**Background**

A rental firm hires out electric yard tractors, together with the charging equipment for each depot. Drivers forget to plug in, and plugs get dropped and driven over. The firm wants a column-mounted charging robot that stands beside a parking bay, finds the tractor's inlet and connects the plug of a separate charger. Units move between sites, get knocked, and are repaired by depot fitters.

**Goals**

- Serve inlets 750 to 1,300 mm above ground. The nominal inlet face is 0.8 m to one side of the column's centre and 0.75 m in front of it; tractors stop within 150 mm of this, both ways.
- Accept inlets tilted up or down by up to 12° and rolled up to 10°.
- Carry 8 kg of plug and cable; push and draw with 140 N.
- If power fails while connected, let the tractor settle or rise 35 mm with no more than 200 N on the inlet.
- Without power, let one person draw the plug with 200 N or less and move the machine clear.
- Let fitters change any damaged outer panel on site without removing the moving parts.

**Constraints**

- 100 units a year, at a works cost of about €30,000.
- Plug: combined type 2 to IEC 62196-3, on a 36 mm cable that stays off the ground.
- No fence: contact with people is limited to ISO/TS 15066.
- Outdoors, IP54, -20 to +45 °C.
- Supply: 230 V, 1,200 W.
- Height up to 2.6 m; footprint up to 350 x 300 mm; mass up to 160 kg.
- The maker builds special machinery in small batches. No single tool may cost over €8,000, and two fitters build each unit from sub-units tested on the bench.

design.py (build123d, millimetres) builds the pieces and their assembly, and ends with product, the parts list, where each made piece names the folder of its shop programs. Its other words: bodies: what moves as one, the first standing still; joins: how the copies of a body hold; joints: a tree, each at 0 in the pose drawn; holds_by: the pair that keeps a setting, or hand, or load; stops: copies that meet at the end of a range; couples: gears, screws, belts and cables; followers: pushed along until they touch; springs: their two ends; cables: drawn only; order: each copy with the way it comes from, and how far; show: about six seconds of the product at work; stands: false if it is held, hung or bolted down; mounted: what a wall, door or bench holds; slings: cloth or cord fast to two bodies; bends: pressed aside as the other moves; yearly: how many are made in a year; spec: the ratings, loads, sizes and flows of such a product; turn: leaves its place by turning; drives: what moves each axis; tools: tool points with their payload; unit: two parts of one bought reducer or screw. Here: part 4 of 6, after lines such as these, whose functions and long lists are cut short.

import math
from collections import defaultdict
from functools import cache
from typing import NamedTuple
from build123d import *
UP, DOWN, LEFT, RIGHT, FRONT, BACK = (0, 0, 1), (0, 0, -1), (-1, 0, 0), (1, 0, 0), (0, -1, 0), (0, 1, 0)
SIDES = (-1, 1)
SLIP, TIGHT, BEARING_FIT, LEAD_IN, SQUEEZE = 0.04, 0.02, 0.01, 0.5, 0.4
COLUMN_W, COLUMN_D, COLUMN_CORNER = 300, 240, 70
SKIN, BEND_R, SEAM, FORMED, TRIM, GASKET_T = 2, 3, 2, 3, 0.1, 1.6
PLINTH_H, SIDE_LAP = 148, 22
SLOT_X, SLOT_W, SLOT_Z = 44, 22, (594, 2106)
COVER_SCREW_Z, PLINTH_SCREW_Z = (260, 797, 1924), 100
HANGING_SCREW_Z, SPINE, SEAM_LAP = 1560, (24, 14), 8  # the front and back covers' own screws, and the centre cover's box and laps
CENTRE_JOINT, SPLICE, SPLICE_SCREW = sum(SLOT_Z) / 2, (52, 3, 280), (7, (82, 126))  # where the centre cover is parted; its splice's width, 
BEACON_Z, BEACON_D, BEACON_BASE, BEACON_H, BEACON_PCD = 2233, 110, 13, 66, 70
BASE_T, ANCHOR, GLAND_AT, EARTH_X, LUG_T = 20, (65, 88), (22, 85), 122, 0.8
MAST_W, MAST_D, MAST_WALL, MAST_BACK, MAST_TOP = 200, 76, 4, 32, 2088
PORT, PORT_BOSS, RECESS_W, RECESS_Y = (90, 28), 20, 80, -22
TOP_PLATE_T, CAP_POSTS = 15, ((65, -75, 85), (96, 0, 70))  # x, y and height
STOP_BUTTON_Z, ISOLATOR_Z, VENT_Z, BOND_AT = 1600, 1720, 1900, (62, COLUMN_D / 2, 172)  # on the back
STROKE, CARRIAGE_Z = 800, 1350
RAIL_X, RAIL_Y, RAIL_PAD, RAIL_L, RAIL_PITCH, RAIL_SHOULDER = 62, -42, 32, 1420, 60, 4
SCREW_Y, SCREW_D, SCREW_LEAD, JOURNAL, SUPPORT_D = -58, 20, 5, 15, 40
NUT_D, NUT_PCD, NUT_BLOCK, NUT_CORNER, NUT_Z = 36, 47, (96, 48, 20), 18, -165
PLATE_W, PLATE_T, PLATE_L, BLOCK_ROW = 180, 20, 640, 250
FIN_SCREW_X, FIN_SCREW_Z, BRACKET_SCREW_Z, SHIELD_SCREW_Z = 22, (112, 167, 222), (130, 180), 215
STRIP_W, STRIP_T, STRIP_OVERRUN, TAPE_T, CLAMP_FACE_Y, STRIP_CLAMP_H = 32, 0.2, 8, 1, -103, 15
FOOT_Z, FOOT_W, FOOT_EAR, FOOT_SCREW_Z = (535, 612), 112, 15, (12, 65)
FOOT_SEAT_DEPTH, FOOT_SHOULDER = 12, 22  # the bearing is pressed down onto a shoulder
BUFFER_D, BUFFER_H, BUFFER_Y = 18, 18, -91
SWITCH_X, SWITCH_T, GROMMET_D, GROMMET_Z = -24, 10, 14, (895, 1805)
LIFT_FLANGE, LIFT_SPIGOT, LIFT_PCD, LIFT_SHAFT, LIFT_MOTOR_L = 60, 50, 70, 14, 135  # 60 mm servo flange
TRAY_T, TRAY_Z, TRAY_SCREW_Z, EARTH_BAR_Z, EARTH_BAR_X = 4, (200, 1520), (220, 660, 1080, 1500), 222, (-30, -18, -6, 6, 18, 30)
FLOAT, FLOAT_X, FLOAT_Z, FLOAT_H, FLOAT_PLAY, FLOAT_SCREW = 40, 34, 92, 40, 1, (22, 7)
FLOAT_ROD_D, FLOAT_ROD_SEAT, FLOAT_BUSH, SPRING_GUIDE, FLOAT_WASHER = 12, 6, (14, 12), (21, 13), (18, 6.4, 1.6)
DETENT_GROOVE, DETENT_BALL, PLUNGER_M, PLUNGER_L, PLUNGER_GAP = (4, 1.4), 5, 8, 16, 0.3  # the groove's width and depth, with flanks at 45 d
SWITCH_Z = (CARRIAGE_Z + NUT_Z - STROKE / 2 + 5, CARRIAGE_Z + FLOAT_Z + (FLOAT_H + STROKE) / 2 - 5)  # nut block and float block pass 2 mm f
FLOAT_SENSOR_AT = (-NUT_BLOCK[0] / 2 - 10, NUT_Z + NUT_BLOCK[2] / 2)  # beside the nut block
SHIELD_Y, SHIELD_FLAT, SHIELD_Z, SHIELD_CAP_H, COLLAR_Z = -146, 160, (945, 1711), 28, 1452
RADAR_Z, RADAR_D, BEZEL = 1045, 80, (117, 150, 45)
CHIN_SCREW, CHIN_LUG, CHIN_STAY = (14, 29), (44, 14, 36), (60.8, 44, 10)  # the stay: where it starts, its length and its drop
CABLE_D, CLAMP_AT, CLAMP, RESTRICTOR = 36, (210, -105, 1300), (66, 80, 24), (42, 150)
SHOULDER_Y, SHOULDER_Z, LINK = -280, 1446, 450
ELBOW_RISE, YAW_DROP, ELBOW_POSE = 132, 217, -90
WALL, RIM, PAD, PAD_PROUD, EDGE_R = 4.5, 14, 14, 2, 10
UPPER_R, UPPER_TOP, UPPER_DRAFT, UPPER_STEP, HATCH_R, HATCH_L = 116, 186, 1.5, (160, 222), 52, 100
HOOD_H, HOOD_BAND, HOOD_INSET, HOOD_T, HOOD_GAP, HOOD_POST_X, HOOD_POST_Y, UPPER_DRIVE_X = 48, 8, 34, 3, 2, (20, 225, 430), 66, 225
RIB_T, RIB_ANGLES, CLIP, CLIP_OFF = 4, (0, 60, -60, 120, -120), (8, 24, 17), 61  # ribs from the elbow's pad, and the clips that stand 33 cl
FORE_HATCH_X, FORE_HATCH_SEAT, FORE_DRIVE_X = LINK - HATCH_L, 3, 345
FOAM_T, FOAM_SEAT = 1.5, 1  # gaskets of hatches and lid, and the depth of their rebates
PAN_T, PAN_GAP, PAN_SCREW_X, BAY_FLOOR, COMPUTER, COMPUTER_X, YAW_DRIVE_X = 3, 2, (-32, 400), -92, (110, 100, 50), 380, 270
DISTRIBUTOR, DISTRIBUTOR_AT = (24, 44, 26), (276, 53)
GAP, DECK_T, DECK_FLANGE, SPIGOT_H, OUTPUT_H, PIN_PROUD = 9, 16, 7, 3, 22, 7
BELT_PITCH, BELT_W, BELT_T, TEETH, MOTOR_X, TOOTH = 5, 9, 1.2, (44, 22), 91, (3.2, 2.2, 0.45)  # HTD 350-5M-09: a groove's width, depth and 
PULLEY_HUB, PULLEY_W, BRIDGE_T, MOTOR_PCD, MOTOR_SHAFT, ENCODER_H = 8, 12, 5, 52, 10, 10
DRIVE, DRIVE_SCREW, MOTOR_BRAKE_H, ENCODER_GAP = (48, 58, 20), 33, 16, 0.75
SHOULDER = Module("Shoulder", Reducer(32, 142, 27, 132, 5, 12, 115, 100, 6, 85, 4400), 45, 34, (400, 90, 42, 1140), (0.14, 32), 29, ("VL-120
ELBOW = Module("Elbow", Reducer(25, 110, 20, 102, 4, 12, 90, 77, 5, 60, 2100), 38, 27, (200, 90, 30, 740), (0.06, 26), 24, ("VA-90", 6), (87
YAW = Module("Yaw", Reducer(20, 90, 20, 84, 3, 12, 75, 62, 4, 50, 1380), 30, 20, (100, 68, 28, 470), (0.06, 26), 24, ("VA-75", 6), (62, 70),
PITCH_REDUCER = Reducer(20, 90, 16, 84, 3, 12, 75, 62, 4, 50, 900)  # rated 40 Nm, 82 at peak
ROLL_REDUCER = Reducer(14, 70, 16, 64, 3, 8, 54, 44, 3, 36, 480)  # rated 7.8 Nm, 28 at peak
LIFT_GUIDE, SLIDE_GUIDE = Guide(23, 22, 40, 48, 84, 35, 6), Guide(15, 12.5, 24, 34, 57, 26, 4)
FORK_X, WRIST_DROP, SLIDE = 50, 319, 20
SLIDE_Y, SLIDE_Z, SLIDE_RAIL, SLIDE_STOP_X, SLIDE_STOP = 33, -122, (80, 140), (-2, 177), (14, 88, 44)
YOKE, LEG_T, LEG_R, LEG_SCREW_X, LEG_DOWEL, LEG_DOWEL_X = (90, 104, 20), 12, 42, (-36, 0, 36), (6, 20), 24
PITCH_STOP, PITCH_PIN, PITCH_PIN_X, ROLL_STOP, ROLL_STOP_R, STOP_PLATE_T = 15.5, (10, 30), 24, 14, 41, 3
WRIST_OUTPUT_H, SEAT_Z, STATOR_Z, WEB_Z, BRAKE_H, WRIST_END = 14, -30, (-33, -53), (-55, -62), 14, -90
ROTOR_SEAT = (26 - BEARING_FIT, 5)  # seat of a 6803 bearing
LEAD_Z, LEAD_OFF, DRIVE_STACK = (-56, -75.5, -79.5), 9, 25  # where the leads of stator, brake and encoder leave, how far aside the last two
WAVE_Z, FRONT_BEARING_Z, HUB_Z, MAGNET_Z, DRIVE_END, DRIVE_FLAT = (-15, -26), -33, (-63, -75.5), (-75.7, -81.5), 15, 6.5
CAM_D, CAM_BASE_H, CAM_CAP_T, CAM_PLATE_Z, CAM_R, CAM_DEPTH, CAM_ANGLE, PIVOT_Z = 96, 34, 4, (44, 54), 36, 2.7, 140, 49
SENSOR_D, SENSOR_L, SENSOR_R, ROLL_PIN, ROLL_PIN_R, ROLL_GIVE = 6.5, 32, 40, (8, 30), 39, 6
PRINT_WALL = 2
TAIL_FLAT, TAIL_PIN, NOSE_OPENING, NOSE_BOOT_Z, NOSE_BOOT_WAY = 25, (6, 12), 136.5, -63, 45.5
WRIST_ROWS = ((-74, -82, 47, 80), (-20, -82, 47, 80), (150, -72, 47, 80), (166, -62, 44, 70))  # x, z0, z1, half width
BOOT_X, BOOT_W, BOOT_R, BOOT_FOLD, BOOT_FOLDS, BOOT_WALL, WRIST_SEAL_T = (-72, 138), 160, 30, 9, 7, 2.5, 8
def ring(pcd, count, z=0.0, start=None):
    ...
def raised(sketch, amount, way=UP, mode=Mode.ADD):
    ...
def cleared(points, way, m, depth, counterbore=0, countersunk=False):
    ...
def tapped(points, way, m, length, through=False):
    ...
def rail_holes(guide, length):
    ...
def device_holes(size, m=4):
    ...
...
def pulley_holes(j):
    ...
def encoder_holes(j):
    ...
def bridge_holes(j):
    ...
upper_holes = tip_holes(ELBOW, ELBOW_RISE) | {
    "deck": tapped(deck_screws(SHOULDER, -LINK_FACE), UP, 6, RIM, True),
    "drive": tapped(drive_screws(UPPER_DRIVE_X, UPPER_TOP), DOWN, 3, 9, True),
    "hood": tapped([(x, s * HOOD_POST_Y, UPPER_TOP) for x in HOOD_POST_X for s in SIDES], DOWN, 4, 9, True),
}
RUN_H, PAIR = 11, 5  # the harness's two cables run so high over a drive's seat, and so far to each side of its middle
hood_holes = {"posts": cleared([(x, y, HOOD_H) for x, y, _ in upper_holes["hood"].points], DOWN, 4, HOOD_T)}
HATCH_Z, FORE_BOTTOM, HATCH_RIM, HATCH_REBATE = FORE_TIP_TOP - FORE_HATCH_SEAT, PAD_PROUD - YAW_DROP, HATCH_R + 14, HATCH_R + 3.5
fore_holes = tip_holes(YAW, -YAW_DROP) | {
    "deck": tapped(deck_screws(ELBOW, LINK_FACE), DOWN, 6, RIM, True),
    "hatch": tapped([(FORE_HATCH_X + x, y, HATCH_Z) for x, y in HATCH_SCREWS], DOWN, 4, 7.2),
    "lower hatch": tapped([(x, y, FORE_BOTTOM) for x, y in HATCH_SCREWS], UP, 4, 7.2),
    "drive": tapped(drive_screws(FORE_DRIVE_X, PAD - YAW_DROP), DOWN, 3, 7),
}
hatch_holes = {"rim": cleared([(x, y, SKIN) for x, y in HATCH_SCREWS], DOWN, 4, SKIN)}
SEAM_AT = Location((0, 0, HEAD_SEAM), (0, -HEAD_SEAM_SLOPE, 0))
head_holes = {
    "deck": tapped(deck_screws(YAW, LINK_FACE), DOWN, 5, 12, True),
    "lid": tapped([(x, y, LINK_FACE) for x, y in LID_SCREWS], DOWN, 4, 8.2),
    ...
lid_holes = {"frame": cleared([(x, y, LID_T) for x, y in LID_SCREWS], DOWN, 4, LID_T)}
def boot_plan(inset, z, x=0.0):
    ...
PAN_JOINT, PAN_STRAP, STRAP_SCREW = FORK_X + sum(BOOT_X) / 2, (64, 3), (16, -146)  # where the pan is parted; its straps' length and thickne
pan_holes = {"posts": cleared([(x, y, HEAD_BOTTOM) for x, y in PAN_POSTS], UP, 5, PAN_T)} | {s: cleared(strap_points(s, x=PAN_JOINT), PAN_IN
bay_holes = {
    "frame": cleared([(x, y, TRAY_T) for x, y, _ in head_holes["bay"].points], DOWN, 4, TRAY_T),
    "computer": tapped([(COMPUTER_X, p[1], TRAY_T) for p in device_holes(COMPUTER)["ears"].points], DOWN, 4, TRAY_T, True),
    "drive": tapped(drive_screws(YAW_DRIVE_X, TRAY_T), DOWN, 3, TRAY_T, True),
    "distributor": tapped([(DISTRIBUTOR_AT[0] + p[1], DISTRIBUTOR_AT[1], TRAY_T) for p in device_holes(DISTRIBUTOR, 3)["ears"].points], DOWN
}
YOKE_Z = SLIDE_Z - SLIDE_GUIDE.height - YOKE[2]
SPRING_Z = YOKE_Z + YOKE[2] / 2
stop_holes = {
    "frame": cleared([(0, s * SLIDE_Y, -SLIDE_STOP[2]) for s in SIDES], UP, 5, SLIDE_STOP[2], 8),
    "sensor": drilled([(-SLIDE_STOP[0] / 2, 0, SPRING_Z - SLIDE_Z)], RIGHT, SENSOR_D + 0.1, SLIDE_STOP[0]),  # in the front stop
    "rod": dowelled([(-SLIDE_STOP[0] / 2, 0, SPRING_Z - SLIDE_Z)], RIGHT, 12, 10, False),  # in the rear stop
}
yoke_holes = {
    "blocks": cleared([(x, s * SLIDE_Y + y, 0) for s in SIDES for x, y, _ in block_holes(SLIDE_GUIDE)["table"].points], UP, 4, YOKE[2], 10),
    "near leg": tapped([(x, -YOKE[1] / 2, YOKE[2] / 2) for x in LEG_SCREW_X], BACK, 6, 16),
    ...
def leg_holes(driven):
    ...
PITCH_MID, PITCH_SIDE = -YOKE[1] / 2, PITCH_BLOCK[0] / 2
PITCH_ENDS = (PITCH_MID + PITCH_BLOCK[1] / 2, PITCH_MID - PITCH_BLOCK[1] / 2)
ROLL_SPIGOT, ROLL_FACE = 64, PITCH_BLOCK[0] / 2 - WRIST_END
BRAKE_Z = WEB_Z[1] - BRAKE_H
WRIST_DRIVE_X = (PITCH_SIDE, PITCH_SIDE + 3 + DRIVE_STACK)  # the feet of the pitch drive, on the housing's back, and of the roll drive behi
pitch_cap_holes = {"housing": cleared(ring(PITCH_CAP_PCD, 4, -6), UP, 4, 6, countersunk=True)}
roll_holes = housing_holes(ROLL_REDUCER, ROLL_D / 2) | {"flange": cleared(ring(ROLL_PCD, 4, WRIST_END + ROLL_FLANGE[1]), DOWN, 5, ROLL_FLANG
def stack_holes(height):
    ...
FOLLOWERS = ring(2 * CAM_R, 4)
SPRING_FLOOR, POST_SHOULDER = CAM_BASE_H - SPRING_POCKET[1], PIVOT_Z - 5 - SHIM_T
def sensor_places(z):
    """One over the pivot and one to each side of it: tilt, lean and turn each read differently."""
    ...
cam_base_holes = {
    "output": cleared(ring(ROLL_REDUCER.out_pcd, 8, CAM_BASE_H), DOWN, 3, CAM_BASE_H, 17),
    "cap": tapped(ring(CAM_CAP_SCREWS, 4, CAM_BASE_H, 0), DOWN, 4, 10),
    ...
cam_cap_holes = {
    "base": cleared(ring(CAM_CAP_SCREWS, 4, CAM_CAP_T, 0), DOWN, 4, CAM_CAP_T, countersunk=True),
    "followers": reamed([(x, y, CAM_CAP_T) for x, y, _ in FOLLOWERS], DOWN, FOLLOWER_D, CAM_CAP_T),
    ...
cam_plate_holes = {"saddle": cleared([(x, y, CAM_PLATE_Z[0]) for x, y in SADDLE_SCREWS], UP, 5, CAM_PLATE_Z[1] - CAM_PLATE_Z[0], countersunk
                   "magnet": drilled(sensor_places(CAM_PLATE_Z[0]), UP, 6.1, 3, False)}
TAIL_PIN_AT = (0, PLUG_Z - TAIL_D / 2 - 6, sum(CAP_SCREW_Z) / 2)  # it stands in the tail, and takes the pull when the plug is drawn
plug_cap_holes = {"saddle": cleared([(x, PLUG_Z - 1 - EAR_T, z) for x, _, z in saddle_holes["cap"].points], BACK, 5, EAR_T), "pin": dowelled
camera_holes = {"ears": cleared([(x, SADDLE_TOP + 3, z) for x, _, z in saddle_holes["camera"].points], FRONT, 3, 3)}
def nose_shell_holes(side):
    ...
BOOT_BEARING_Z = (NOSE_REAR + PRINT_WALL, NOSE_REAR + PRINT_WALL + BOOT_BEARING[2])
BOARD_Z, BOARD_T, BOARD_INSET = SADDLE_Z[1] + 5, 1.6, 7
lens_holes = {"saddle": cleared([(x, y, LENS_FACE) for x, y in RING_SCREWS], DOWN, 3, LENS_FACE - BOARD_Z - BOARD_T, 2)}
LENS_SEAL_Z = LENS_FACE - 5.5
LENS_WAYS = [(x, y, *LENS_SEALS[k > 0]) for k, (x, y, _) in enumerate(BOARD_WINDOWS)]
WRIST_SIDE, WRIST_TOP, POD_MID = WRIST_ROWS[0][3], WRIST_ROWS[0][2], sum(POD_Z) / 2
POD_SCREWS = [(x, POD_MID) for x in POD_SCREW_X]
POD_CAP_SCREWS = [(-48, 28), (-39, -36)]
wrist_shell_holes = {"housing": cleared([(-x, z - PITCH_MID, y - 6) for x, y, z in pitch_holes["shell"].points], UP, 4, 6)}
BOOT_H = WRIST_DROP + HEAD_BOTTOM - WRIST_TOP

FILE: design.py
def boot_body(wall=0.0):
    """Bellows between pan and wrist shell; a groove at each end sits in their openings."""
    count, low, high = 2 * BOOT_FOLDS, 5, BOOT_H - 5
    folds = [(BOOT_FOLD * (1 - k % 2) + wall, low + (high - low) * k / count) for k in range(count + 1)]
    foot, top = (BOOT_FOLD + wall, -PRINT_WALL - 2), (BOOT_FOLD + wall, BOOT_H + PAN_T + 2)
    with BuildPart() as body:
        if wall:
            loft([boot_plan(*row) for row in (foot, *folds, top)], ruled=True)
        else:
            lip, bead = BOOT_FOLD - 5, BOOT_FOLD - 2.5
            loft([boot_plan(lip, -SQUEEZE), boot_plan(lip, 1.5), *[boot_plan(*row) for row in folds], boot_plan(lip, BOOT_H - 1.5), boot_plan(lip, BOOT_H + 2 * SQUEEZE)], ruled=True)
            raised(boot_plan(BOOT_FOLD, BOOT_H), PAN_T)
            raised(boot_plan(BOOT_FOLD, 0), PRINT_WALL, DOWN)
            loft([boot_plan(bead, BOOT_H + PAN_T - SQUEEZE / 2), boot_plan(*top)], ruled=True)
            loft([boot_plan(*foot), boot_plan(bead, SQUEEZE / 2 - PRINT_WALL)], ruled=True)
    return body.part


def make_neck_boot():
    with BuildPart() as boot:
        add(boot_body())
        add(boot_body(BOOT_WALL), mode=Mode.SUBTRACT)
    return boot.part


# ---------------------------------------------------------------- layout, in the order of assembly
# Screws are stainless outside and zinc-flaked inside, and all go in with threadlocker; decks and output faces are laid in flange sealant

places, bodies, standard, joins = defaultdict(list), defaultdict(list), {}, []
stack = [[]]
SCREW_KINDS = {"Cap screw": "ISO4762", "Button screw": "ISO7380", "Countersunk screw": "ISO10642", "Hexagon screw": "ISO4017", "Set screw": "ISO4026"}
WORLD = Location()


def at(origin, z, x=None):
    return Plane(origin, z_dir=z, x_dir=x).location if x else Plane(origin, z_dir=z).location


def point(frame, p=(0, 0, 0)):
    return [round(v, 3) for v in (frame * Pos(*p)).position]


def heading(frame, way):
    return [round(v, 5) for v in (frame * Pos(*way)).position - frame.position]


def put(piece, body, *locations):
    names = [f"{piece}-{len(places[piece]) + k + 1}" for k in range(len(locations))]
    places[piece] += locations
    bodies[body] += names
    return names


def step(names, way=UP, travel=150, frame=WORLD, **words):
    stack[-1].append({"put": names, "from": heading(frame, way), "travel": travel, **words})
    return names


def fit(piece, body, location, way=UP, travel=150, frame=WORLD):
    return step(put(piece, body, location), way, travel, frame)[0]


def swing(names, *moves):
    stack[-1].append({"put": names, "path": moves})


def begin():
    stack.append([])


def end(name):
    """Closes a group that is built on the bench."""
    steps = stack.pop()
    stack[-1].append({"group": name, "steps": steps})
    return ["@" + name]


def screws(kind, length, body, frame, holes):
    name = f"{kind} M{holes.m}x{length}"
    standard[name] = f"{SCREW_KINDS[kind]} M{holes.m}x{length}"
    way = -Vector(holes.way)
    return step(put(name, body, *[frame * at(Vector(p) - way * holes.counterbore, way) for p in holes.points]), tuple(way), length + holes.counterbore + 2, frame)


def sealed_screws(length, body, frame, holes):
    """Button screws with a rubber washer between each head and a formed cover."""
    way = -Vector(holes.way)
    step(put(f"Sealing washer M{holes.m}", body, *[frame * at(p, way) * Pos(0, 0, -SQUEEZE) for p in holes.points]), tuple(way), 10, frame)
    screws("Button screw", length, body, frame, holes._replace(points=[tuple(Vector(p) + way * GASKET_T) for p in holes.points]))


def tapping(d, length, body, frame, points, way, travel=20):
    name = f"Tapping screw {d}x{length}"
    standard[name] = f"TAPPING {d}x{length}"
    return step(put(name, body, *[frame * at(p, way) for p in points]), way, length + travel, frame)


def dowels(d, length, body, frame, points, way, host):
    name = f"Dowel {d}x{length}"
    standard[name] = f"ISO2338 {d}x{length}"
    names = step(put(name, body, *[frame * at(p, way) for p in points]), way, 20, frame)
    joins.extend([n, host, "press"] for n in names)
    return names


SPACERS = {}


def spacers(m, length, screwed, body, frame, holes):
    name, way = f"Spacer M{m}x{length}", tuple(-v for v in holes.way)
    SPACERS[name] = (m, length, screwed)
    return step(put(name, body, *[frame * at(p, way) for p in holes.points]), way, 12, frame)


def gasket(piece, body, location, host):
    """Self-adhesive foam, which comes on along its own z axis."""
    joins.append([fit(piece, body, location, UP, 10, location), host, "glue"])


def earth_point(seat, body="frame"):
    """Lays a toothed washer and the earth wire's lug on a face, and gives the place above them."""
    for k, piece in enumerate(("Lock washer", "Earth lug")):
        fit(piece, body, seat * Pos(0, 0, k * LUG_T), UP, 20, seat)
    return seat * Pos(0, 0, 2 * LUG_T)


def guide_rails(piece, guide, length, body, sliding, frames, rows, screw):
    for frame in frames:
        fit(f"{piece} rail", body, frame, UP, 60, frame)
        screws("Cap screw", screw, body, frame, rail_holes(guide, length)["seat"])
        for x in rows:
            fit(f"{piece} block", sliding, frame * Pos(x, 0, 0), RIGHT if x >= 0 else LEFT, length / 2 - abs(x) + guide.block_l, frame)


TAPE_X, TAPE_Z = (SLOT_W + STRIP_W) / 4, [CENTRE_JOINT + s * (STRIP_Z[1] - STRIP_Z[0]) / 4 for s in SIDES]


def tape_cover(name, lines, levels=TAPE_Z):
    """A front cover with the magnet tapes behind its slots' edges."""
    cover = fit(name, "frame", WORLD)
    tapes = step(put("Magnet tape", "frame", *[at((x, COVER_BACK, z), BACK, LEFT) for x in lines for z in levels]), BACK, 10)
    joins.extend([tape, cover, "glue"] for tape in tapes)


def build_float():
    """Built on the bench, where two threaded bars in the rods' ends draw the springs down, and slid over the ball screw."""
    rods = [FLOAT_AT * Pos(x, y, 0) for x, y in FLOAT_RODS]
    begin()
    fit("Nut block", "nut", NUT_AT)
    step(put("Float rod", "nut", *rods), UP, 15)
    screws("Cap screw", 20, "nut", NUT_AT, nut_block_holes["rods"])
    for piece in ("Spring guide", "Float spring"):
        step(put(piece, "nut", *FLOAT_SPRINGS_AT), UP, 310)
    begin()
    slider = fit("Float block", "carriage", FLOAT_AT)
    for way in (UP, DOWN):
        bushes = step(put("Float bush", "carriage", *[rod * at(Vector(way) * (FLOAT_H / 2 - FLOAT_BUSH[1]), way) for rod in rods]), way, 20)
        joins.extend([bush, slider, "press"] for bush in bushes)
    step(end("float block"), UP, 90)
    step(put("Float washer", "nut", *[rod * Pos(0, 0, FLOAT_ROD_Z[1]) for rod in rods]), UP, 10)
    screws("Cap screw", 14, "nut", FLOAT_AT, cleared([(x, y, FLOAT_ROD_Z[1] + FLOAT_WASHER[2]) for x, y in FLOAT_RODS], DOWN, 6, FLOAT_WASHER[2]))
    for k, rod in enumerate(rods, 1):
        step(put("Plunger", "carriage", rod * at((0, -FLOAT_ROD_D / 2 - PLUNGER_GAP, 0), FRONT)) + put("Plunger ball", f"detent {k}", rod * Pos(0, -DETENT_SEAT, 0)), FRONT, 25)
    step(end("float"), UP, 970)


def build_column():
    fit("Base plate", "frame", WORLD)
    gasket("Base tape", "frame", Pos(0, 0, BASE_T), "Base plate-1")
    fit("Mast", "frame", Pos(0, 0, BASE_T))
    screws("Cap screw", 35, "frame", WORLD, base_holes["mast"])
    step(put("Cable gland", "frame", *[Pos(x, y, BASE_T) for x, y, _ in base_holes["glands"].points]), UP, 15)
    screws("Button screw", 12, "frame", earth_point(Pos(EARTH_X, 0, BASE_T)), cleared([(0, 0, 0)], DOWN, 6, 0))
    guide_rails("Lift", LIFT_GUIDE, RAIL_L, "frame", "carriage", [at((s * RAIL_X, RAIL_Y, CARRIAGE_Z), FRONT, UP) for s in SIDES], (-BLOCK_ROW, BLOCK_ROW), 25)
    for y, way in ((RECESS_Y, FRONT), (MAST_BACK, BACK)):
        grommets = step(put("Grommet", "frame", *[at((x, y, z + BASE_T), way) for x, _, z in mast_holes["leads"].points]), way, 12)
        joins.extend([name, "Mast-1", "snap"] for name in grommets)
    for z in SWITCH_Z:
        fit("Limit switch", "frame", switch := at((SWITCH_X, RECESS_Y, z), FRONT, RIGHT), FRONT, 60)
        screws("Cap screw", 10, "frame", switch, switch_holes["mast"])

    foot = Pos(0, SCREW_Y, FOOT_Z[0])
    begin()
    fit("Foot block", "frame", foot)
    fit("Needle bearing", "frame", foot * Pos(0, 0, FOOT_H - FOOT_SEAT_DEPTH), UP, 15)
    begin()
    step(put("Lift motor", "frame", foot) + put("Lift rotor", "lift screw", foot))
    fit("Coupling", "lift screw", foot * Pos(0, 0, 12), UP, 30)
    step(end("lift motor"), DOWN, 70)
    screws("Cap screw", 18, "frame", foot, lift_motor_holes["flange"])
    step(end("foot"), FRONT)
    screws("Cap screw", 25, "frame", foot, foot_holes["mast"])
    begin()
    step(put("Ball screw", "lift screw", Pos(0, SCREW_Y, 0)) + put("Ball nut", "nut", NUT_AT))
    fit("Needle race", "lift screw", Pos(0, SCREW_Y, THREAD_Z[0] - 12), DOWN, 45)
    build_float()
    screws("Cap screw", 20, "nut", NUT_AT, ball_nut_holes["flange"])
    swing(end("ball screw"), (0, 0, 45), (0, -150, 0))
    top = Pos(0, 0, MAST_TOP)
    fit("Top plate", "frame", top, UP, 60)
    support = Pos(0, SCREW_Y, CAP_FOOT)
    step(put("Screw support", "frame", support) + put("Screw support inner", "lift screw", support * Pos(0, 0, -17)), UP, 60)
    screws("Cap screw", 20, "frame", support, support_holes["flange"])
    fit("Locknut", "lift screw", support * Pos(0, 0, 16), UP, 20)
    fit("Buffer", "frame", Pos(0, BUFFER_Y, FOOT_Z[1]), UP, 12)
    fit("Buffer", "frame", at((0, BUFFER_Y, MAST_TOP), DOWN), DOWN, 12)
    joins.extend([["Needle bearing-1", "Foot block-1", "press"], ["Needle race-1", "Ball screw-1", "press"], ["Coupling-1", "Lift rotor-1", "clamp"], ["Coupling-1", "Ball screw-1", "clamp"]])

    plate = at((0, PLATE_BACK, CARRIAGE_Z), FRONT, RIGHT)
    begin()
    fit("Carriage plate", "carriage", plate)
    fit("Cable anchor", "carriage", MOVING_ANCHOR, BACK, 50)
    screws("Cap screw", 20, "carriage", MOVING_ANCHOR, anchor_holes["screws"])
    screws("Button screw", 12, "carriage", earth_point(CARRIAGE_BOND, "carriage"), cleared([(0, 0, 0)], DOWN, 6, 0))
    fit("Float sensor", "carriage", FLOAT_SENSOR, BACK, 20)
    screws("Cap screw", 10, "carriage", FLOAT_SENSOR, switch_holes["mast"])
    step(end("carriage plate"), FRONT)
    screws("Cap screw", 20, "carriage", plate, plate_holes["blocks"])
    screws("Cap screw", 20, "carriage", plate, plate_holes["float"])
    screws("Cap screw", 35, "frame", top, top_holes["mast"])  # with the carriage run up, so that its nut lines up the fixed bearing
    face = plate * Pos(0, 0, PLATE_T)
    for shoe in (face, face * Rot(0, 0, 180)):
        fit("Strip shoe", "carriage", shoe, FRONT, 30)
        screws("Cap screw", 14, "carriage", shoe, shoe_holes["plate"])
    for s in SIDES:
        ends = [at((s * SLOT_X, CLAMP_FACE_Y, z), FRONT, way) for z, way in zip(CLAMP_Z, (RIGHT, LEFT))]
        step(put("Strip clamp", "frame", *ends), FRONT, 30)
        stack[-1].append({"put": put("Slot strip", "frame", face * Pos(s * SLOT_X, 0, 0)), "in_place": "threaded"})
        for seat in [place * Pos(0, 0, STRIP_CLAMP_T + STRIP_T) for place in ends]:
            fit("Slot end", "frame", seat, FRONT, 30)
            screws("Countersunk screw", 30, "frame", seat, slot_end_holes["screw"])
    for fin in [face * Location((s * SLOT_X, 0, 0), (0, 0, turn)) for s in SIDES for turn in (0, 180)]:
        fit("Fin", "carriage", fin, FRONT, 40)
        screws("Countersunk screw", 20, "carriage", fin, fin_holes["plate"])
    fit("Cable duct", "carriage", face, FRONT, 40)
    screws("Cap screw", 14, "carriage", face, duct_holes["plate"])
    fit("Cable anchor", "frame", FIXED_ANCHOR, LEFT, 60)
    screws("Cap screw", 14, "frame", FIXED_ANCHOR, anchor_holes["screws"])
    for name, (body, (points, way)) in zip(CHAIN_ENDS, CHAIN_SCREWS.items()):
        fit(name, body, WORLD, LEFT, 60)
        tapping(2.9, 9.5, body, WORLD, points, way, 2)

    begin()
    tray = fit("Electronics tray", "frame", TRAY)
    joins.append([fit("Grommet", "frame", TRAY * Pos(*tray_holes["leads"].points[0]), BACK, 12), tray, "snap"])
    for name, (x, z, size, *_) in DEVICES.items():
        fit(name, "frame", unit := TRAY * Pos(x, z, TRAY_T), BACK, 30)
        screws("Cap screw", 8, "frame", unit, device_holes(size)["ears"])
    fit("Earth bar", "frame", bar := TRAY * Pos(0, EARTH_BAR_Z, TRAY_T), BACK, 30)
    screws("Cap screw", 16, "frame", bar, earth_bar_holes["tray"])
    step(end("tray"), BACK)
    screws("Cap screw", 10, "frame", TRAY, tray_holes["mast"])

    for side in ("left", "right"):
        spacers(5, 48, 6, "frame", Pos(0, 0, BASE_T), mast_holes[side])
    for turn in (0, 180):
        begin()
        plinth = fit("Plinth", "frame", half := Rot(0, 0, turn))
        joins.append([fit("Seam seal", "frame", half * Pos(COLUMN_W / 2 - SKIN, 0, BASE_T), BACK, 15, half), plinth, "glue"])
        step(end(plinth.lower()), FRONT, 200, half)
        for holes in plinth_holes.values():
            screws("Button screw", 12, "frame", half, holes)
    joins.append([fit("Plinth gasket", "frame", Pos(0, 0, PLINTH_H), UP, 10), "Plinth-1", "glue"])
    for frame, holes in ((Pos(0, 0, BASE_T), mast_holes), (foot, foot_holes), (top, top_holes)):
        spacers(4, round(point(frame, holes["centre"].points[0])[1] - COVER_BACK), 6, "frame", frame, holes["centre"])
    begin()
    for name, z in zip(("Lower centre cover", "Upper centre cover"), TAPE_Z):
        tape_cover(name, [s * (SLOT_X - TAPE_X) for s in SIDES], [z])
    fit("Centre splice", "frame", Pos(0, COVER_BACK, CENTRE_JOINT), BACK, 30)
    screws("Countersunk screw", 8, "frame", WORLD, centre_holes["splice"])
    step(end("centre cover"), FRONT, 40)
    screws("Button screw", 8, "frame", WORLD, centre_holes["lower"])
    sealed_screws(10, "frame", WORLD, centre_holes["top"])
    for side, name in zip(SIDES, ("Left front cover", "Right front cover")):
        begin()
        tape_cover(name, [side * (SLOT_X + TAPE_X)])
        step(end(name.lower()), (side, 0, 0), 120)
        screws("Button screw", 10, "frame", WORLD, skin_holes([side], [-1], [HANGING_SCREW_Z])[side])
    begin()
    fit("Back cover", "frame", WORLD)
    nuts = step(put("Clinch nut M4", "frame", *[at((x, y - SKIN, z), FRONT) for x, y, z in back_cover_holes["door"].points]), FRONT, 10)
    joins.extend([nut, "Back cover-1", "press"] for nut in nuts)
    for unit, nut, z in (("Stop button", "Panel nut M22", STOP_BUTTON_Z), ("Isolator", "Panel nut M22", ISOLATOR_Z), ("Vent", "Panel nut M12", VENT_Z)):
        fit(unit, "frame", at((0, COLUMN_D / 2, z), BACK), BACK, 60)
        fit(nut, "frame", at((0, COLUMN_D / 2 - SKIN, z), FRONT), FRONT, 60)
    screws("Button screw", 10, "frame", WORLD, back_cover_holes["bond"])
    fit("Nut M6", "frame", earth_point(Pos(0, -SKIN, 0) * at(BOND_AT, FRONT, LEFT)), FRONT, 20)
    step(end("back cover"), BACK, 200)
    for holes in skin_holes(SIDES, [1], [HANGING_SCREW_Z]).values():
        screws("Button screw", 10, "frame", WORLD, holes)
    gasket("Door gasket", "frame", door := at((0, COLUMN_D / 2, 0), BACK, LEFT), "Back cover-1")
    fit("Service door", "frame", door := door * Pos(0, 0, SEAM), BACK, 30)
    screws("Button screw", 10, "frame", door, door_holes["rim"])
    for side, name in zip(SIDES, ("Left cover", "Right cover")):
        fit(name, "frame", WORLD, (side, 0, 0), 60)
        screws("Button screw", 12, "frame", WORLD, skin_holes([side], SIDES, COVER_SCREW_Z, SKIN)[side])

    cap, beacon = Pos(0, 0, CAP_FOOT), Pos(0, 0, BEACON_Z)
    for x, y, height in CAP_POSTS:
        spacers(5, height, 8, "frame", cap, tapped([(s * x, y, 0) for s in SIDES], DOWN, 5, 8))
    begin()
    fit("Column cap", "frame", cap)
    fit("Beacon gasket", "frame", beacon * Pos(0, 0, -GASKET_T), UP, 10)
    step(put("Beacon base", "frame", beacon) + put("Beacon lens", "frame", beacon * Pos(0, 0, BEACON_BASE)), UP, 30)
    screws("Cap screw", 10, "frame", cap, cap_holes["beacon"])
    begin()
    fit("Light band", "frame", BAND_AT)
    fit("LED tape", "frame", BAND_AT * Pos(0, 0, 6), UP, 30, BAND_AT)
    joins.append([fit("Band gasket", "frame", BAND_AT, DOWN, 10, BAND_AT), "Light band-1", "glue"])
    step(end("light band"), DOWN, 100, BAND_AT)
    step(end("cap"), UP, 100)
    sealed_screws(12, "frame", cap, cap_holes["posts"])
    joins.extend([["LED tape-1", "Light band-1", "glue"], ["Light band-1", "Column cap-1", "glue"]])

def build_carriage():
    begin()
    fit("Shoulder bracket", "carriage", BRACKET_AT)
    fit("Hanger block", "carriage", Pos(0, 0, BLOCK_LOW), RIGHT, 30)
    screws("Cap screw", 20, "carriage", Pos(0, 0, BLOCK_LOW), hanger_block_holes["bracket"])
    gasket("Shelf gasket", "carriage", Pos(0, 0, SHOULDER_Z), "Shoulder bracket-1")
    step(end("bracket"), FRONT)
    screws("Cap screw", 20, "carriage", BRACKET_AT, bracket_holes["fins"])
    spacers(5, 18, 8, "carriage", WORLD, tapped([(i * SLOT_X, FIN_FRONT, CARRIAGE_Z + j * SHIELD_SCREW_Z) for i in SIDES for j in SIDES], BACK, 5, 8))
    begin()
    fit("Shield", "carriage", WORLD)
    fit("Collar", "carriage", WORLD, UP, 30)
    for name, place in (("Shield foot", Pos(0, 0, SHIELD_SHEET[0])), ("Collar cap", Location((0, 0, COLLAR_SHEET[1]), (0, 180, 0)))):
        begin()
        gasket("End wiper", "carriage", place, fit(name, "carriage", place))
        step(end(name.lower()), DOWN, 30, place)
    for s, way in zip(SIDES, LAP_WAYS):
        laps, ends = zip(shield_holes[s].points, collar_holes[s].points)
        fit("Lap strip", "carriage", at(Vector(wing_point(s, COLLAR_Z)) + Vector(way) * SKIN, way, Vector(UP).cross(Vector(way))), way, 20)
        screws("Button screw", 8, "carriage", WORLD, shield_holes[s]._replace(points=laps))
        tapping(3.5, 13, "carriage", WORLD, ends, tuple(-v for v in way))
        wiper = fit("Side wiper", "carriage", Location((0, 0, sum(WIPER_Z) / 2), (0, 180 * (s < 0), 0)) * WING_AXES.location, way, 20)
        joins.extend([wiper, sheet, "glue"] for sheet in ("Shield-1", "Collar-1"))
    begin()
    fit("Radar bezel", "carriage", BEZEL_AT)
    fit("Radar", "carriage", BEZEL_AT * Pos(0, 0, -14), FRONT, 30)
    screws("Button screw", 8, "carriage", BEZEL_AT, bezel_holes["radar"])
    step(end("radar"), FRONT, 30)
    tapping(2.9, 9.5, "carriage", WORLD, shield_holes["bezel"].points, BACK)
    step(end("shield"), FRONT, 260)
    screws("Button screw", 10, "carriage", WORLD, shield_holes["fins"])
    screws("Button screw", 10, "carriage", WORLD, collar_holes["fins"])
    dowels(*SHOULDER.dowel, "carriage", WORLD, [(x, SHOULDER_Y + y, SHOULDER_Z + PIN_PROUD - SHOULDER.dowel[1]) for x, y, _ in SHOULDER_STOPS], UP, "Shoulder bracket-1")
    fit("Cable hanger", "carriage", WING.location, FRONT, 30, WING.location)
    screws("Button screw", 20, "carriage", WING.location, hanger_holes["shield"])
    fit("Cable clamp", "carriage", Location(CLAMP_AT, (0, 180, 0)), UP, 40)
    fit("Bend restrictor", "carriage", at(CLAMP_AT, BACK), UP, 50)
    fit("Cable clamp", "carriage", Pos(*CLAMP_AT), UP, 40)
    screws("Cap screw", 60, "carriage", Pos(*CLAMP_AT), cable_clamp_holes["bolts"])
    step(put("Nut M6", "carriage", *[Pos(*CLAMP_AT) * at((x, y, -CLAMP[2] - HANGER_T), DOWN) for x, y in CLAMP_SCREWS]), DOWN, 12)


def build_module(j, frame, link, parent):
    """Reducer, belt, motor and encoder on their deck, dropped into the root of their link."""
    name, r, low = j.name, j.reducer, j.name.lower()
    far, motor = frame * Pos(0, 0, bridge_z(j)), frame * Pos(MOTOR_X, 0, bridge_z(j))
    begin()
    deck = fit(f"{name} deck", link, frame)
    dowels(*j.dowel, link, frame, [(x, y, -2 - j.dowel[1]) for x, y, _ in deck_holes(j)["pins"].points], UP, deck)
    step(put(f"{name} reducer case", link, frame) + put(f"{name} torque sensor", link, frame) + put(f"{name} reducer output", parent, frame) + put(f"{name} wave generator", f"{low} input", frame), DOWN, 40, frame)
    screws("Cap screw", int(r.case_t) + (8 if j is SHOULDER else 5), link, frame, case_holes(r, -OUTPUT_H - r.case_t, UP)["flange"])
    seal = fit(f"{name} seal", parent, frame, UP, 15, frame)
    tube = fit(f"{name} cable tube", parent, frame, UP, 110, frame)
    fit(f"{name} pulley", f"{low} input", pulley := frame * Pos(0, 0, pulley_z(j) - PULLEY_HUB - PULLEY_W), DOWN, 50, frame)
    for holes in pulley_holes(j).values():
        screws("Set screw", 6, f"{low} input", pulley, holes._replace(counterbore=1))
    spacers(5, round(DECK_UNDER - bridge_z(j) - BRIDGE_T), 8, link, frame, deck_holes(j)["posts"])
    begin()
    fit(f"{name} bridge", link, far)
    shaft = step(put(f"{name} motor", link, motor) + put(f"{name} motor shaft", f"{low} rotor", motor), DOWN, 45, frame)[1]
    screws("Hexagon screw", 12, link, motor, cleared(ring(MOTOR_PCD, 4, BRIDGE_T), DOWN, 4, BRIDGE_T))  # a spanner reaches them from the side
    small = fit("Motor pulley", f"{low} rotor", frame * Pos(MOTOR_X, 0, belt_z(j)), UP, 30, frame)
    stack[-1].append({"put": put("Belt", link, frame * Pos(0, 0, belt_z(j))), "in_place": "wound"})  # endless: hung on the motor's pulley, and slipped over the large one with the motor slid in
    step(end(f"{low} bridge"), DOWN, 60, frame)
    screws("Cap screw", 14, link, far, bridge_holes(j)["posts"])
    disc = step(put(f"{name} encoder head", link, far) + put(f"{name} encoder ring", parent, far * Pos(0, 0, -9)), DOWN, 20, frame)[1]
    screws("Cap screw", 16, link, far, encoder_holes(j)["bridge"])  # with the head centred on its ring by the setting shim
    step(end(f"{low} module"), UP, 160, frame)
    screws("Countersunk screw", 20 if j.deck_m == 6 else 16, link, frame, deck_holes(j)["link"])
    output = f"{name} reducer output-1"
    joins.extend([[seal, output, "press"], [tube, output, "glue"], [disc, tube, "glue"], [small, shaft, "clamp"]])  # the seal holds by its stretch


def mount_drive(body, frame, screw=10):
    fit("Joint drive", body, frame, UP, 40, frame)
    screws("Cap screw", screw, body, frame, device_holes(DRIVE, 3)["ears"])


def clip_harness(body, host, *seats, moves=((0, 0, 20),)):
    swing(clips := put("Cable clip", body, *seats), *[heading(seats[0], move) for move in moves])
    joins.extend([clip, host, "glue"] for clip in clips)


def close_hatch(seat):
    gasket("Hatch gasket", "forearm", seat * Pos(0, 0, -FOAM_SEAT), "Forearm-1")
    fit("Hatch", "forearm", seat, UP, 30, seat)
    screws("Button screw", 8, "forearm", seat, hatch_holes["rim"])


def build_arm():
    begin()
    fit("Upper arm", "upper arm", UPPER)
    dowels(*ELBOW.dowel, "upper arm", UPPER, [(LINK - ELBOW.pin[0], 0, ELBOW_RISE - PIN_PROUD + ELBOW.dowel[1])], DOWN, "Upper arm-1")
    build_module(SHOULDER, SHOULDER_AT, "upper arm", "carriage")
    mount_drive("upper arm", UPPER * Pos(UPPER_DRIVE_X, 0, UPPER_TOP))
    clip_harness("upper arm", "Upper arm-1", *[UPPER * Pos(UPPER_DRIVE_X + s * CLIP_OFF, 0, UPPER_TOP) for s in SIDES])
    spacers(4, HOOD_H - HOOD_T, 8, "upper arm", UPPER, upper_holes["hood"])
    step(end("upper arm"), UP, 30)
    screws("Cap screw", 30, "carriage", BRACKET_AT, bracket_holes["output"])
    spacers(5, CHIN_STAY[1], 8, "carriage", BRACKET_AT, bracket_holes["stay"])
    fit("Sealing washer M5", "carriage", BRACKET_AT * Pos(*bracket_holes["stay"].points[0]) * Pos(0, 0, CHIN_STAY[1]), FRONT, 10)
    begin()
    fit("Chin", "carriage", chin := Pos(0, SHOULDER_Y, SHOULDER_Z))
    begin()
    plate = fit("Chin plate", "carriage", seat := chin * Pos(0, 0, -FORMED))
    joins.append([fit("Chin gasket", "carriage", seat, DOWN, 10), plate, "glue"])
    step(end("chin plate"), UP, 20)
    step(end("chin"), FRONT, 260)
    screws("Button screw", 16, "carriage", chin, chin_holes["bracket"])
    sealed_screws(16, "carriage", chin * Pos(0, SQUEEZE, 0), chin_holes["stay"])
    joins.append(["Chin plate-1", "Chin-1", "glue"])

    begin()
    fit("Forearm", "forearm", FORE)
    dowels(*YAW.dowel, "forearm", FORE, [(LINK - YAW.pin[0], 0, YAW.dowel[1] - PIN_PROUD - YAW_DROP)], DOWN, "Forearm-1")
    build_module(ELBOW, FORE, "forearm", "upper arm")
    mount_drive("forearm", FORE * Pos(FORE_DRIVE_X, 0, PAD - YAW_DROP), 8)
    clip_harness("forearm", "Forearm-1", FORE * Pos(FORE_DRIVE_X - CLIP_OFF, 0, FORE_BOTTOM + WALL), FORE * Pos(FORE_DRIVE_X + CLIP_OFF, 0, PAD - YAW_DROP), moves=((0, 0, 35), (40, 0, 0), (0, 0, 90)))
    step(end("forearm"), DOWN, 30)
    close_hatch(FORE * Location((0, 0, FORE_BOTTOM), (180, 0, 0)))
    screws("Cap screw", 25, "upper arm", UPPER, upper_holes["output"])
    gasket("Hood gasket", "upper arm", hood := UPPER * Pos(0, 0, UPPER_TOP), "Upper arm-1")
    fit("Hood", "upper arm", hood, UP, 60)
    sealed_screws(12, "upper arm", hood, hood_holes["posts"])

    begin()
    fit("Head frame", "head", HEAD)
    build_module(YAW, HEAD, "head", "forearm")
    bay = HEAD * Pos(0, 0, BAY_FLOOR)
    begin()
    fit("Bay tray", "head", bay)
    fit("Vision computer", "head", computer := bay * Pos(COMPUTER_X, 0, TRAY_T), UP, 30)
    screws("Cap screw", 8, "head", computer, device_holes(COMPUTER)["ears"])
    mount_drive("head", bay * Pos(YAW_DRIVE_X, 0, TRAY_T), 8)
    fit("Distributor", "head", fuses := bay * Location((*DISTRIBUTOR_AT, TRAY_T), (0, 0, 90)), UP, 30)
    screws("Cap screw", 8, "head", fuses, device_holes(DISTRIBUTOR, 3)["ears"])
    clip_harness("head", "Bay tray-1", bay * Location((YAW_DRIVE_X - CLIP_OFF, 0, TRAY_T), (0, 0, 180)))
    step(end("bay"), UP, 100)
    screws("Cap screw", 10, "head", bay, bay_holes["frame"])
    gasket("Lid gasket", "head", HEAD * Pos(0, 0, LINK_FACE - FOAM_SEAT), "Head frame-1")
    fit("Head lid", "head", lid := HEAD * Pos(0, 0, LINK_FACE), UP, 30)
    screws("Button screw", 10, "head", lid, lid_holes["frame"])
    step(end("head"), DOWN, 30)
    screws("Cap screw", 25, "forearm", FORE, fore_holes["output"])
    close_hatch(FORE * Pos(FORE_HATCH_X, 0, HATCH_Z))


def build_wrist_joint(name, r, frame, housing, parent):
    """Frameless motor, brake, dual encoder and reducer in their housing."""
    rotor_body = f"{name.lower()} rotor"
    seat = frame * Pos(0, 0, WEB_Z[0] - ROTOR_SEAT[1])
    outer, inner = step(put("Rotor bearing outer", "wrist", seat) + put("Rotor bearing inner", rotor_body, seat), UP, 60, frame)
    stator = fit("Wrist stator", "wrist", frame * Pos(0, 0, STATOR_Z[1]), UP, 60, frame)
    begin()
    shaft = fit("Rotor shaft", rotor_body, frame)
    rotor = fit("Wrist rotor", rotor_body, frame * Pos(0, 0, STATOR_Z[1] + 2), UP, 45, frame)
    seat = frame * Pos(0, 0, FRONT_BEARING_Z)
    front = step(put("Rotor bearing outer", "wrist", seat) + put("Rotor bearing inner", rotor_body, seat), UP, 25, frame)[1]
    step(end(rotor_body), UP, 80, frame)
    begin()
    _, output, wave = step(put(f"{name} reducer case", "wrist", frame) + put(f"{name} reducer output", parent, frame) + put(f"{name} wave generator", rotor_body, frame * Pos(0, 0, WAVE_Z[1])), UP, 40, frame)
    rod = fit("Sensor rod", parent, frame, DOWN, 40, frame)
    step(end(f"{name.lower()} reducer"), UP, 100, frame)
    if r is ROLL_REDUCER:
        fit("Roll stop", "wrist", frame * Pos(0, 0, -WRIST_OUTPUT_H), UP, 25, frame)
    screws("Cap screw", 25, "wrist", frame, case_holes(r, STOP_PLATE_T * (r is ROLL_REDUCER) - WRIST_OUTPUT_H, DOWN)["flange"])
    step(put("Brake", "wrist", frame * Pos(0, 0, BRAKE_Z)) + put("Brake hub", rotor_body, frame * Pos(0, 0, HUB_Z[1])), DOWN, 45, frame)
    head = frame * Pos(0, 0, BRAKE_Z - ENCODER_H)
    fast, slow = (frame * Pos(0, 0, z - 4) for z in MAGNET_Z)
    _, fast, slow = step(put("Wrist encoder", "wrist", head) + put("Motor magnet ring", rotor_body, fast) + put("Output magnet", parent, slow), DOWN, 30, frame)
    screws("Cap screw", 30, "wrist", head, stack_holes(ENCODER_H)["screws"])
    joins.extend([[outer, housing, "press"], [inner, shaft, "press"], [front, shaft, "press"], [stator, housing, "glue"], [rotor, shaft, "glue"], [wave, shaft, "glue"], [rod, output, "press"], [fast, shaft, "glue"], [slow, rod, "glue"]])


def build_wrist():
    guide_rails("Slide", SLIDE_GUIDE, SLIDE_RAIL[1], "head", "fork", [HEAD * at((SLIDE_RAIL[0], s * SLIDE_Y, SLIDE_Z), DOWN, RIGHT) for s in SIDES], [FORK_X - SLIDE_RAIL[0]], 16)
    front, rear = (HEAD * Pos(x, 0, SLIDE_Z) for x in SLIDE_STOP_X)
    begin()
    stop = fit("Slide stop", "head", front)
    joins.append([fit("Slide sensor", "head", SLIDE_SENSOR_AT, LEFT, 20), stop, "glue"])
    step(end("front stop"), DOWN, 30)
    screws("Cap screw", 45, "head", front, stop_holes["frame"])
    yoke = HEAD * Pos(FORK_X, 0, YOKE_Z)
    begin()
    fit("Yoke", "fork", yoke)
    dowels(12, 20, "fork", yoke, [(YOKE[0] / 2 - yoke_holes["pin"].depth, 0, YOKE[2] / 2)], RIGHT, "Yoke-1")
    for s in SIDES:
        dowels(*LEG_DOWEL, "fork", yoke, [(k * LEG_DOWEL_X, s * (YOKE[1] / 2 - 12), YOKE[2] / 2) for k in SIDES], (0, s, 0), "Yoke-1")
    joins.append([fit("Magnet", "fork", yoke * at(yoke_holes["magnet"].points[0], RIGHT), LEFT, 10), "Yoke-1", "glue"])
    step(end("yoke"), DOWN, 40)
    screws("Cap screw", 16, "fork", yoke, yoke_holes["blocks"])
    fit("Slide spring", "head", SLIDE_SPRING_AT, RIGHT, 20)
    begin()
    stop = fit("Slide stop", "head", rear)
    dowels(12, 60, "head", rear, [(stop_holes["rod"].depth - SLIDE_STOP[0] / 2, 0, SPRING_Z - SLIDE_Z)], LEFT, stop)
    swing(end("rear stop"), (50, 0, 0), (0, 0, -60))
    screws("Cap screw", 45, "head", rear, stop_holes["frame"])

    begin()
    fit("Pitch housing", "wrist", PITCH_AT)
    build_wrist_joint("Pitch", PITCH_REDUCER, PITCH_AT, "Pitch housing-1", "fork")
    fit("Pitch cap", "wrist", cap := PITCH_AT * Pos(0, 0, PITCH_ENDS[1]), DOWN, 20, PITCH_AT)
    screws("Countersunk screw", 16, "wrist", cap, pitch_cap_holes["housing"])
    first, second = (WRIST * at((x, 0, 0), RIGHT, BACK) for x in WRIST_DRIVE_X)  # their sockets look to both sides, with 50 mm before them
    fit("Joint drive", "wrist", first, UP, 40, first)
    spacers(3, DRIVE_STACK, 8, "wrist", first, device_holes(DRIVE, 3)["ears"])
    mount_drive("wrist", second, 8)
    seat = PITCH_AT * Pos(0, 0, -YOKE[1] - 7)
    step(put("Pitch bearing outer", "fork", seat) + put("Pitch bearing inner", "wrist", seat), FRONT, 15)
    begin()
    fit("Drive leg", "fork", PITCH_AT)
    dowels(*PITCH_PIN, "fork", PITCH_AT, leg_holes(True)["stops"].points, DOWN, "Drive leg-1")
    step(end("drive leg"), BACK, 30)
    screws("Cap screw", 16, "fork", PITCH_AT, leg_holes(True)["output"])
    swing(end("pitch joint"), (0, 12, 0), (0, 0, -60))
    screws("Cap screw", 20, "fork", PITCH_AT, leg_holes(True)["yoke"])
    fit("Bearing leg", "fork", leg := PITCH_AT * Pos(0, 0, -YOKE[1] - LEG_T), FRONT, 20)
    screws("Cap screw", 20, "fork", leg, leg_holes(False)["yoke"])
    joins.extend([["Pitch bearing inner-1", "Pitch cap-1", "press"], ["Neck boot-1", "Front pan-1", "snap"], ["Neck boot-1", "Rear pan-1", "snap"]])
    spacers(5, 48, 6, "head", HEAD, head_holes["pan"])
    joins.append([fit("Pan gasket", "head", HEAD * SEAM_AT, DOWN, 290), "Head frame-1", "glue"])
    begin()
    fit("Front pan", "head", HEAD)
    fit("Rear pan", "head", HEAD, RIGHT, 60)
    for s, turn in zip(SIDES, (180, 0)):
        fit("Pan strap", "head", HEAD * Location((PAN_JOINT, 0, 0), (0, 0, turn)), UP, 80)
        sealed_screws(8, "head", HEAD, pan_holes[s])
    fit("Neck boot", "head", WRIST * Pos(0, 0, WRIST_TOP), DOWN, 20)
    step(end("pan"), DOWN, 290)
    sealed_screws(12, "head", HEAD, pan_holes["posts"])

    begin()
    fit("Roll housing", "wrist", ROLL_AT)
    build_wrist_joint("Roll", ROLL_REDUCER, ROLL_AT, "Roll housing-1", "roll")
    step(end("roll joint"), LEFT, 120)
    screws("Cap screw", 16, "wrist", ROLL_AT, roll_holes["flange"])
    joins.append([fit("Wrist seal", "wrist", ROLL_AT * Pos(0, 0, -WRIST_ROWS[0][0] - WRIST_SEAL_T - ROLL_FACE), LEFT, 90), "Roll housing-1", "glue"])
    begin()
    fit("Wrist shell", "wrist", WRIST)
    for s, name in zip(SIDES, ("Near pod cap", "Far pod cap")):
        pod = WRIST * at((0, s * WRIST_SIDE, 0), (0, s, 0), RIGHT)
        fit("Pod", "wrist", Pos(0, 0, POD_MID) * pod, UP, 20, pod)
        fit(name, "wrist", pod, UP, 20, pod)
        tapping(3.5, 13, "wrist", WRIST, [(x, s * (WRIST_SIDE + 3), z) for x, z in POD_SCREWS + POD_CAP_SCREWS], (0, s, 0))
    step(end("wrist shell"), DOWN, 160)
    screws("Cap screw", 14, "wrist", WRIST, wrist_shell_holes["housing"])
    begin()
    boot, seat = fit("Nose boot", "wrist", ROLL_AT), ROLL_AT * Pos(0, 0, BOOT_BEARING_Z[0])
    step(put("Boot bearing outer", "nose", seat) + put("Boot bearing inner", "boot ring", seat), LEFT, 25)
    step(end("nose boot"), LEFT, 80)
    joins.extend([[boot, "Boot bearing inner-1", "glue"], [boot, "Roll housing-1", "glue"]])


def build_holder():
    nose = ROLL_AT
    begin()
    fit("Cam base", "roll", nose)
    fit("Cam post", "roll", nose, DOWN, 60, nose)
    sensors = step(put("Deflection sensor", "roll", *[nose * Pos(*p) for p in sensor_places(CAM_BASE_H + CAM_CAP_T - SENSOR_L)]), UP, 40, nose)
    dowels(*ROLL_PIN, "roll", nose, [(0, -ROLL_PIN_R, CAM_BASE_H - cam_base_holes["pin"].depth)], UP, "Cam base-1")
    dowels(*ROLL_PIN, "roll", nose, [(0, -ROLL_STOP_R, cam_base_holes["stop"].depth)], DOWN, "Cam base-1")
    step(end("cam base"), LEFT, 20)
    screws("Cap screw", 25, "roll", nose, cam_base_holes["output"])
    for name, pair in (("Upper cam spring", FOLLOWERS[:2]), ("Cam spring", FOLLOWERS[2:])):
        step(put(name, "roll", *[nose * Pos(x, y, SPRING_FLOOR) for x, y, _ in pair]), LEFT, 40)
    step([put("Follower", f"follower {k}", nose * Pos(*p))[0] for k, p in enumerate(FOLLOWERS, 1)], LEFT, 50)
    fit("Cam cap", "roll", cap := nose * Pos(0, 0, CAM_BASE_H), LEFT, 30)
    screws("Countersunk screw", 12, "roll", cap, cam_cap_holes["base"])
    fit("Shim", "roll", nose * Pos(0, 0, POST_SHOULDER), LEFT, 15)
    begin()
    fit("Cam plate", "nose", nose)
    step(put("Spherical bearing outer", "nose", nose * Pos(0, 0, PIVOT_Z)) + put("Spherical bearing inner", "roll", nose * Pos(0, 0, PIVOT_Z)), LEFT, 15)
    magnets = step(put("Magnet", "nose", *[nose * Pos(*p) for p in cam_plate_holes["magnet"].points]), RIGHT, 10)
    fit("Plug saddle", "nose", nose, LEFT, 20)
    screws("Countersunk screw", 20, "nose", nose, cam_plate_holes["saddle"])
    fit("Camera", "nose", nose, UP, 20)
    screws("Cap screw", 8, "nose", nose, camera_holes["ears"])
    step(end("cam plate"), LEFT, 30)
    screws("Button screw", 12, "roll", nose, cleared([(0, 0, PIVOT_Z + 5)], DOWN, 8, 0))
    fit("Nose ring", "nose", nose, LEFT, 30)
    fit("Holder board", "nose", nose * Pos(0, 0, BOARD_Z), LEFT, 30)
    gasket("Lens gasket", "nose", nose, "Nose ring-1")
    begin()
    fit("Light lens", "nose", nose)
    for x, y, d, cord in LENS_WAYS:
        joins.append([fit(f"O-ring {d}x{cord}", "nose", nose * Pos(x, y, LENS_SEAL_Z), LEFT, 15), "Light lens-1", "snap"])  # into its groove
    step(end("lens"), LEFT, 30)
    screws("Button screw", 30, "nose", nose, lens_holes["saddle"])
    fit("Plug", "nose", nose, LEFT, 80)
    begin()
    fit("Plug cap", "nose", nose)
    dowels(*TAIL_PIN, "nose", nose, [TAIL_PIN_AT], BACK, "Plug cap-1")
    step(end("plug cap"), DOWN, 40)
    screws("Cap screw", 25, "nose", nose, plug_cap_holes["saddle"])
    for side, name in zip(SIDES, ("Far nose shell", "Near nose shell")):
        fit(name, "nose", nose, (side, 0, 0), 90, nose)
        screws("Cap screw", 14, "nose", nose, nose_shell_holes(side)["saddle"])
        joins.append(["Boot bearing outer-1", f"{name}-1", "glue"])
    joins.extend([["Cam post-1", "Cam base-1", "press"], ["Spherical bearing outer-1", "Cam plate-1", "press"], ["Plug cap-1", "Plug-1", "clamp"]])
    joins.extend([[sensor, "Cam base-1", "glue"] for sensor in sensors] + [[magnet, "Cam plate-1", "glue"] for magnet in magnets])


TRAY, BRACKET_AT, BEZEL_AT = at((0, MAST_D / 2, 0), BACK, LEFT), at((0, FIN_FRONT, CARRIAGE_Z), FRONT, RIGHT), at((0, SHIELD_Y, RADAR_Z), FRONT, RIGHT)
CARRIAGE_BOND = at((plate_holes["earth"].points[0][0], PLATE_BACK, CARRIAGE_Z + plate_holes["earth"].points[0][1]), BACK, RIGHT)
NUT_AT, FLOAT_AT = (Pos(0, SCREW_Y, CARRIAGE_Z + z) for z in (NUT_Z, FLOAT_Z))
FLOAT_SPRINGS_AT = [NUT_AT * Pos(x, y, NUT_BLOCK[2]) for x, y in FLOAT_RODS]
FLOAT_SENSOR = at((FLOAT_SENSOR_AT[0], PLATE_BACK, CARRIAGE_Z + FLOAT_SENSOR_AT[1]), BACK, RIGHT)
MOVING_ANCHOR, FIXED_ANCHOR = Pos(ANCHOR_X, PLATE_BACK, CARRIAGE_Z), at((-MAST_W / 2, PORT[1], CARRIAGE_Z), DOWN, FRONT)
UPPER = Location((0, SHOULDER_Y, SHOULDER_Z), (0, 0, -90))
SHOULDER_AT = UPPER * Rot(180, 0, 0)
FORE = UPPER * Location((LINK, 0, ELBOW_RISE), (0, 0, ELBOW_POSE))
HEAD = FORE * Location((LINK, 0, -YAW_DROP), (0, 0, 180))
WRIST = HEAD * Pos(FORK_X, 0, -WRIST_DROP)
PITCH_AT, ROLL_AT = WRIST * at((0, -PITCH_MID, 0), BACK, LEFT), WRIST * at((-ROLL_FACE, 0, 0), LEFT, FRONT)
SLIDE_SENSOR_AT = HEAD * at((SLIDE_STOP_X[0] + SLIDE_STOP[0] / 2 - 0.5, 0, SPRING_Z), LEFT)
SLIDE_SPRING_AT = HEAD * at((FORK_X + YOKE[0] / 2, 0, SPRING_Z), RIGHT)

for build in (build_column, build_carriage, build_arm, build_wrist, build_holder):
    build()


# ---------------------------------------------------------------- cables

cables = []
LANES, LANE_Y, PLUG_Y = (82, 94, 106), (56, 68, 80), MAST_D / 2 + TRAY_T + 15  # runs beside the tray, and the level of its plugs
BUS, EARTH, ORANGE = "#6d4a9c plastic", "green plastic", "orange plastic"
PHASES = ((1.4, -1.5, "red plastic"), (1.4, 0, "white plastic"), (1.4, 1.5, "black plastic"))


def cable(d, *legs, finish="black rubber", bend=3.3):
    """Runs straight through the points of its legs (body, frame, points), and takes each corner on an arc of bend x d."""
    stations = [(body, Vector(point(frame, p))) for body, frame, *points in legs for p in points]
    ways = [(b - a).normalized() for (_, a), (_, b) in zip(stations, stations[1:])]
    through = []
    for (body, corner), before, after in zip(stations, ways[:1] + ways, ways + ways[-1:]):
        back = bend * d * math.tan(math.radians(before.get_angle(after)) / 2)
        for place, way in [(corner - before * back, before), (corner + after * back, after)] if back > 0.2 else [(corner, after)]:
            through.append([body, [round(v, 1) for v in place], [round(v, 3) for v in way]])
    cables.append({"d": d, "finish": finish, "through": through})


def plug(name, end, across=0):
    """A socket on the lower (-1) or upper (1) end of a unit on the tray."""
    x, z, (_, h, _), *_ = DEVICES[name]
    return (across - x, PLUG_Y, z + end * h / 2)


def to_lane(name, end, across, lane, d, y=LANE_Y[0]):
    """From a unit's socket across to a lane."""
    x, _, z = start = plug(name, end, across)
    z += end * (3.3 * d + 1)
    return [start, (x, PLUG_Y, z), (lane, y, z)]

def wire(d, *points, finish="grey plastic"):
    cable(d, ("frame", WORLD, *points), finish=finish)


def jumper(d, lower, upper, x):
    wire(d, plug(lower, 1, x + DEVICES[lower][0]), plug(upper, -1, x + DEVICES[upper][0]))


def earth_way(k, end):
    return (EARTH_BAR_X[k], MAST_D / 2 + TRAY_T + 6, EARTH_BAR_Z + 5 * end)


def wire_column():
    (near, middle, far), (low, high, outer), (gx, gy) = LANES, LANE_Y, GLAND_AT
    panel_y = COLUMN_D / 2 - 28
    wire(9, (gx, gy, 0), (gx, gy, 90), (far, high, 190), (far, high, ISOLATOR_Z + 6), (9, panel_y, ISOLATOR_Z + 6), finish="black rubber")
    wire(7, *to_lane("Breaker", 1, -12, middle, 7, outer), (middle, outer, ISOLATOR_Z - 6), (9, panel_y, ISOLATOR_Z - 6))
    bond = (BOND_AT[0], BOND_AT[1] - SKIN - 2 * LUG_T, BOND_AT[2] - 11)
    for way, tail in ((2, [(gx - 8, gy - 10, 80), (gx, gy, 60)]), (5, [(EARTH_X, 50, 90), (EARTH_X, 32, BASE_T + 2 * LUG_T + 2), (EARTH_X, 11, BASE_T + 2 * LUG_T)]), (4, [(bond[0], bond[1] - 16, 130), bond])):
        wire(4, earth_way(way, -1), (*earth_way(way, -1)[:2], 165), *tail, finish=EARTH)  # from the mains cable, to the base plate, and to the back cover
    wire(4, earth_way(3, 1), (plug("Breaker", -1, 30)[0], PLUG_Y, plug("Breaker", -1)[2]), finish=EARTH)  # to the surge arrester
    wire(6, *to_lane("Heater", -1, 0, plug("Breaker", -1, -20)[0], 6), plug("Breaker", -1, -20))
    jumper(7, "Breaker", "Supply 48 V", 12)
    wire(6, *to_lane("Breaker", 1, 0, near + 1, 6)[:2], (near + 1, low, 366), *to_lane("Supply 24 V", -1, 0, near + 1, 6)[::-1])
    jumper(8, "Supply 48 V", "Contactor", -40)
    jumper(8, "Contactor", "Lift drive", -34)
    wire(6, *to_lane("Supply 24 V", 1, -4, middle, 6, low + 4), *to_lane("Fuse block", 1, 0, middle, 6, low + 4)[::-1])
    wire(6, *to_lane("Fuse block", -1, -6, near, 6, high + 2), *to_lane("Safety controller", -1, 32, near, 6, high + 2)[::-1])
    wire(4, *to_lane("Contactor", -1, -8, -near, 4, outer), *to_lane("Safety controller", -1, -32, -near, 4, outer)[::-1])
    jumper(6, "Lift drive", "Safety controller", 10)
    wire(4, *to_lane("Lift drive", 1, 42, plug("Brake chopper", 1)[0], 4, PLUG_Y), plug("Brake chopper", 1))
    jumper(6, "Safety controller", "Motion controller", 12)
    jumper(6, "Motion controller", "Router", 12)
    wire(6, (-gx, gy, 0), (-gx, gy, 90), (-middle, outer, 190), *to_lane("Router", 1, -12, -middle, 6, outer)[::-1], finish=BUS)
    wire(5, *to_lane("Safety controller", 1, 30, near, 5), (near, low, STOP_BUTTON_Z), (11, panel_y, STOP_BUTTON_Z), finish="yellow plastic")
    wire(5, *to_lane("Safety controller", 1, -24, -near, 5), (-near, low, 1540), (-30, 76, 1700), (-30, 76, 2120), (0, 0, 2170), (0, 0, BEACON_Z))
    wire(4, *to_lane("Safety controller", 1, -36, -middle, 4, high), (-middle, high, 1560), (-44, 80, 1720), (-44, 80, 2128), (-44, 101, 2124))

    for d, across, side, drop, z, finish in ((7, 36, 126, 25, -72, "orange plastic"), (5, 24, 112, 39, -98, BUS)):  # the lift motor's power and brake, and its encoder
        x, y, top = start = plug("Lift drive", -1, across)
        wire(d, start, (x, y, top - drop), (side, y - 11, top - drop), (side, y - 11, FOOT_Z[0] + z + 110), (side - 6, SCREW_Y, FOOT_Z[0] + z), (LIFT_FLANGE / 2 + 10, SCREW_Y, FOOT_Z[0] + z), finish=finish)
    for z, grommet, way in zip(SWITCH_Z, GROMMET_Z, SIDES):
        hole = grommet - way * 2.5
        start = [(SWITCH_X, RECESS_Y - 3, z - way * 14), (SWITCH_X, RECESS_Y - 3, hole)]
        tail = [(SWITCH_X, PLUG_Y, hole), plug("Lift drive", -1, -4)] if way < 0 else [(SWITCH_X, PLUG_Y - 8, hole), (-middle, low, 1650), *to_lane("Lift drive", 1, -30, -middle, 3)[::-1]]
        wire(3, *start, *tail)


def drive_face(x, z, side, y):
    return (x + side * DRIVE[0] / 2, y, z)


UPPER_RUN, FORE_RUN, HEAD_RUN, FLOOR_RUN = UPPER_TOP + RUN_H, PAD - YAW_DROP + RUN_H, BAY_FLOOR + TRAY_T + RUN_H, -116  # heights at which cables run in the links
FORE_FLOOR_RUN = FORE_BOTTOM + WALL + RUN_H  # before the forearm's pad
TUBE_PAIR = 4  # in the cable tubes the two lie closer
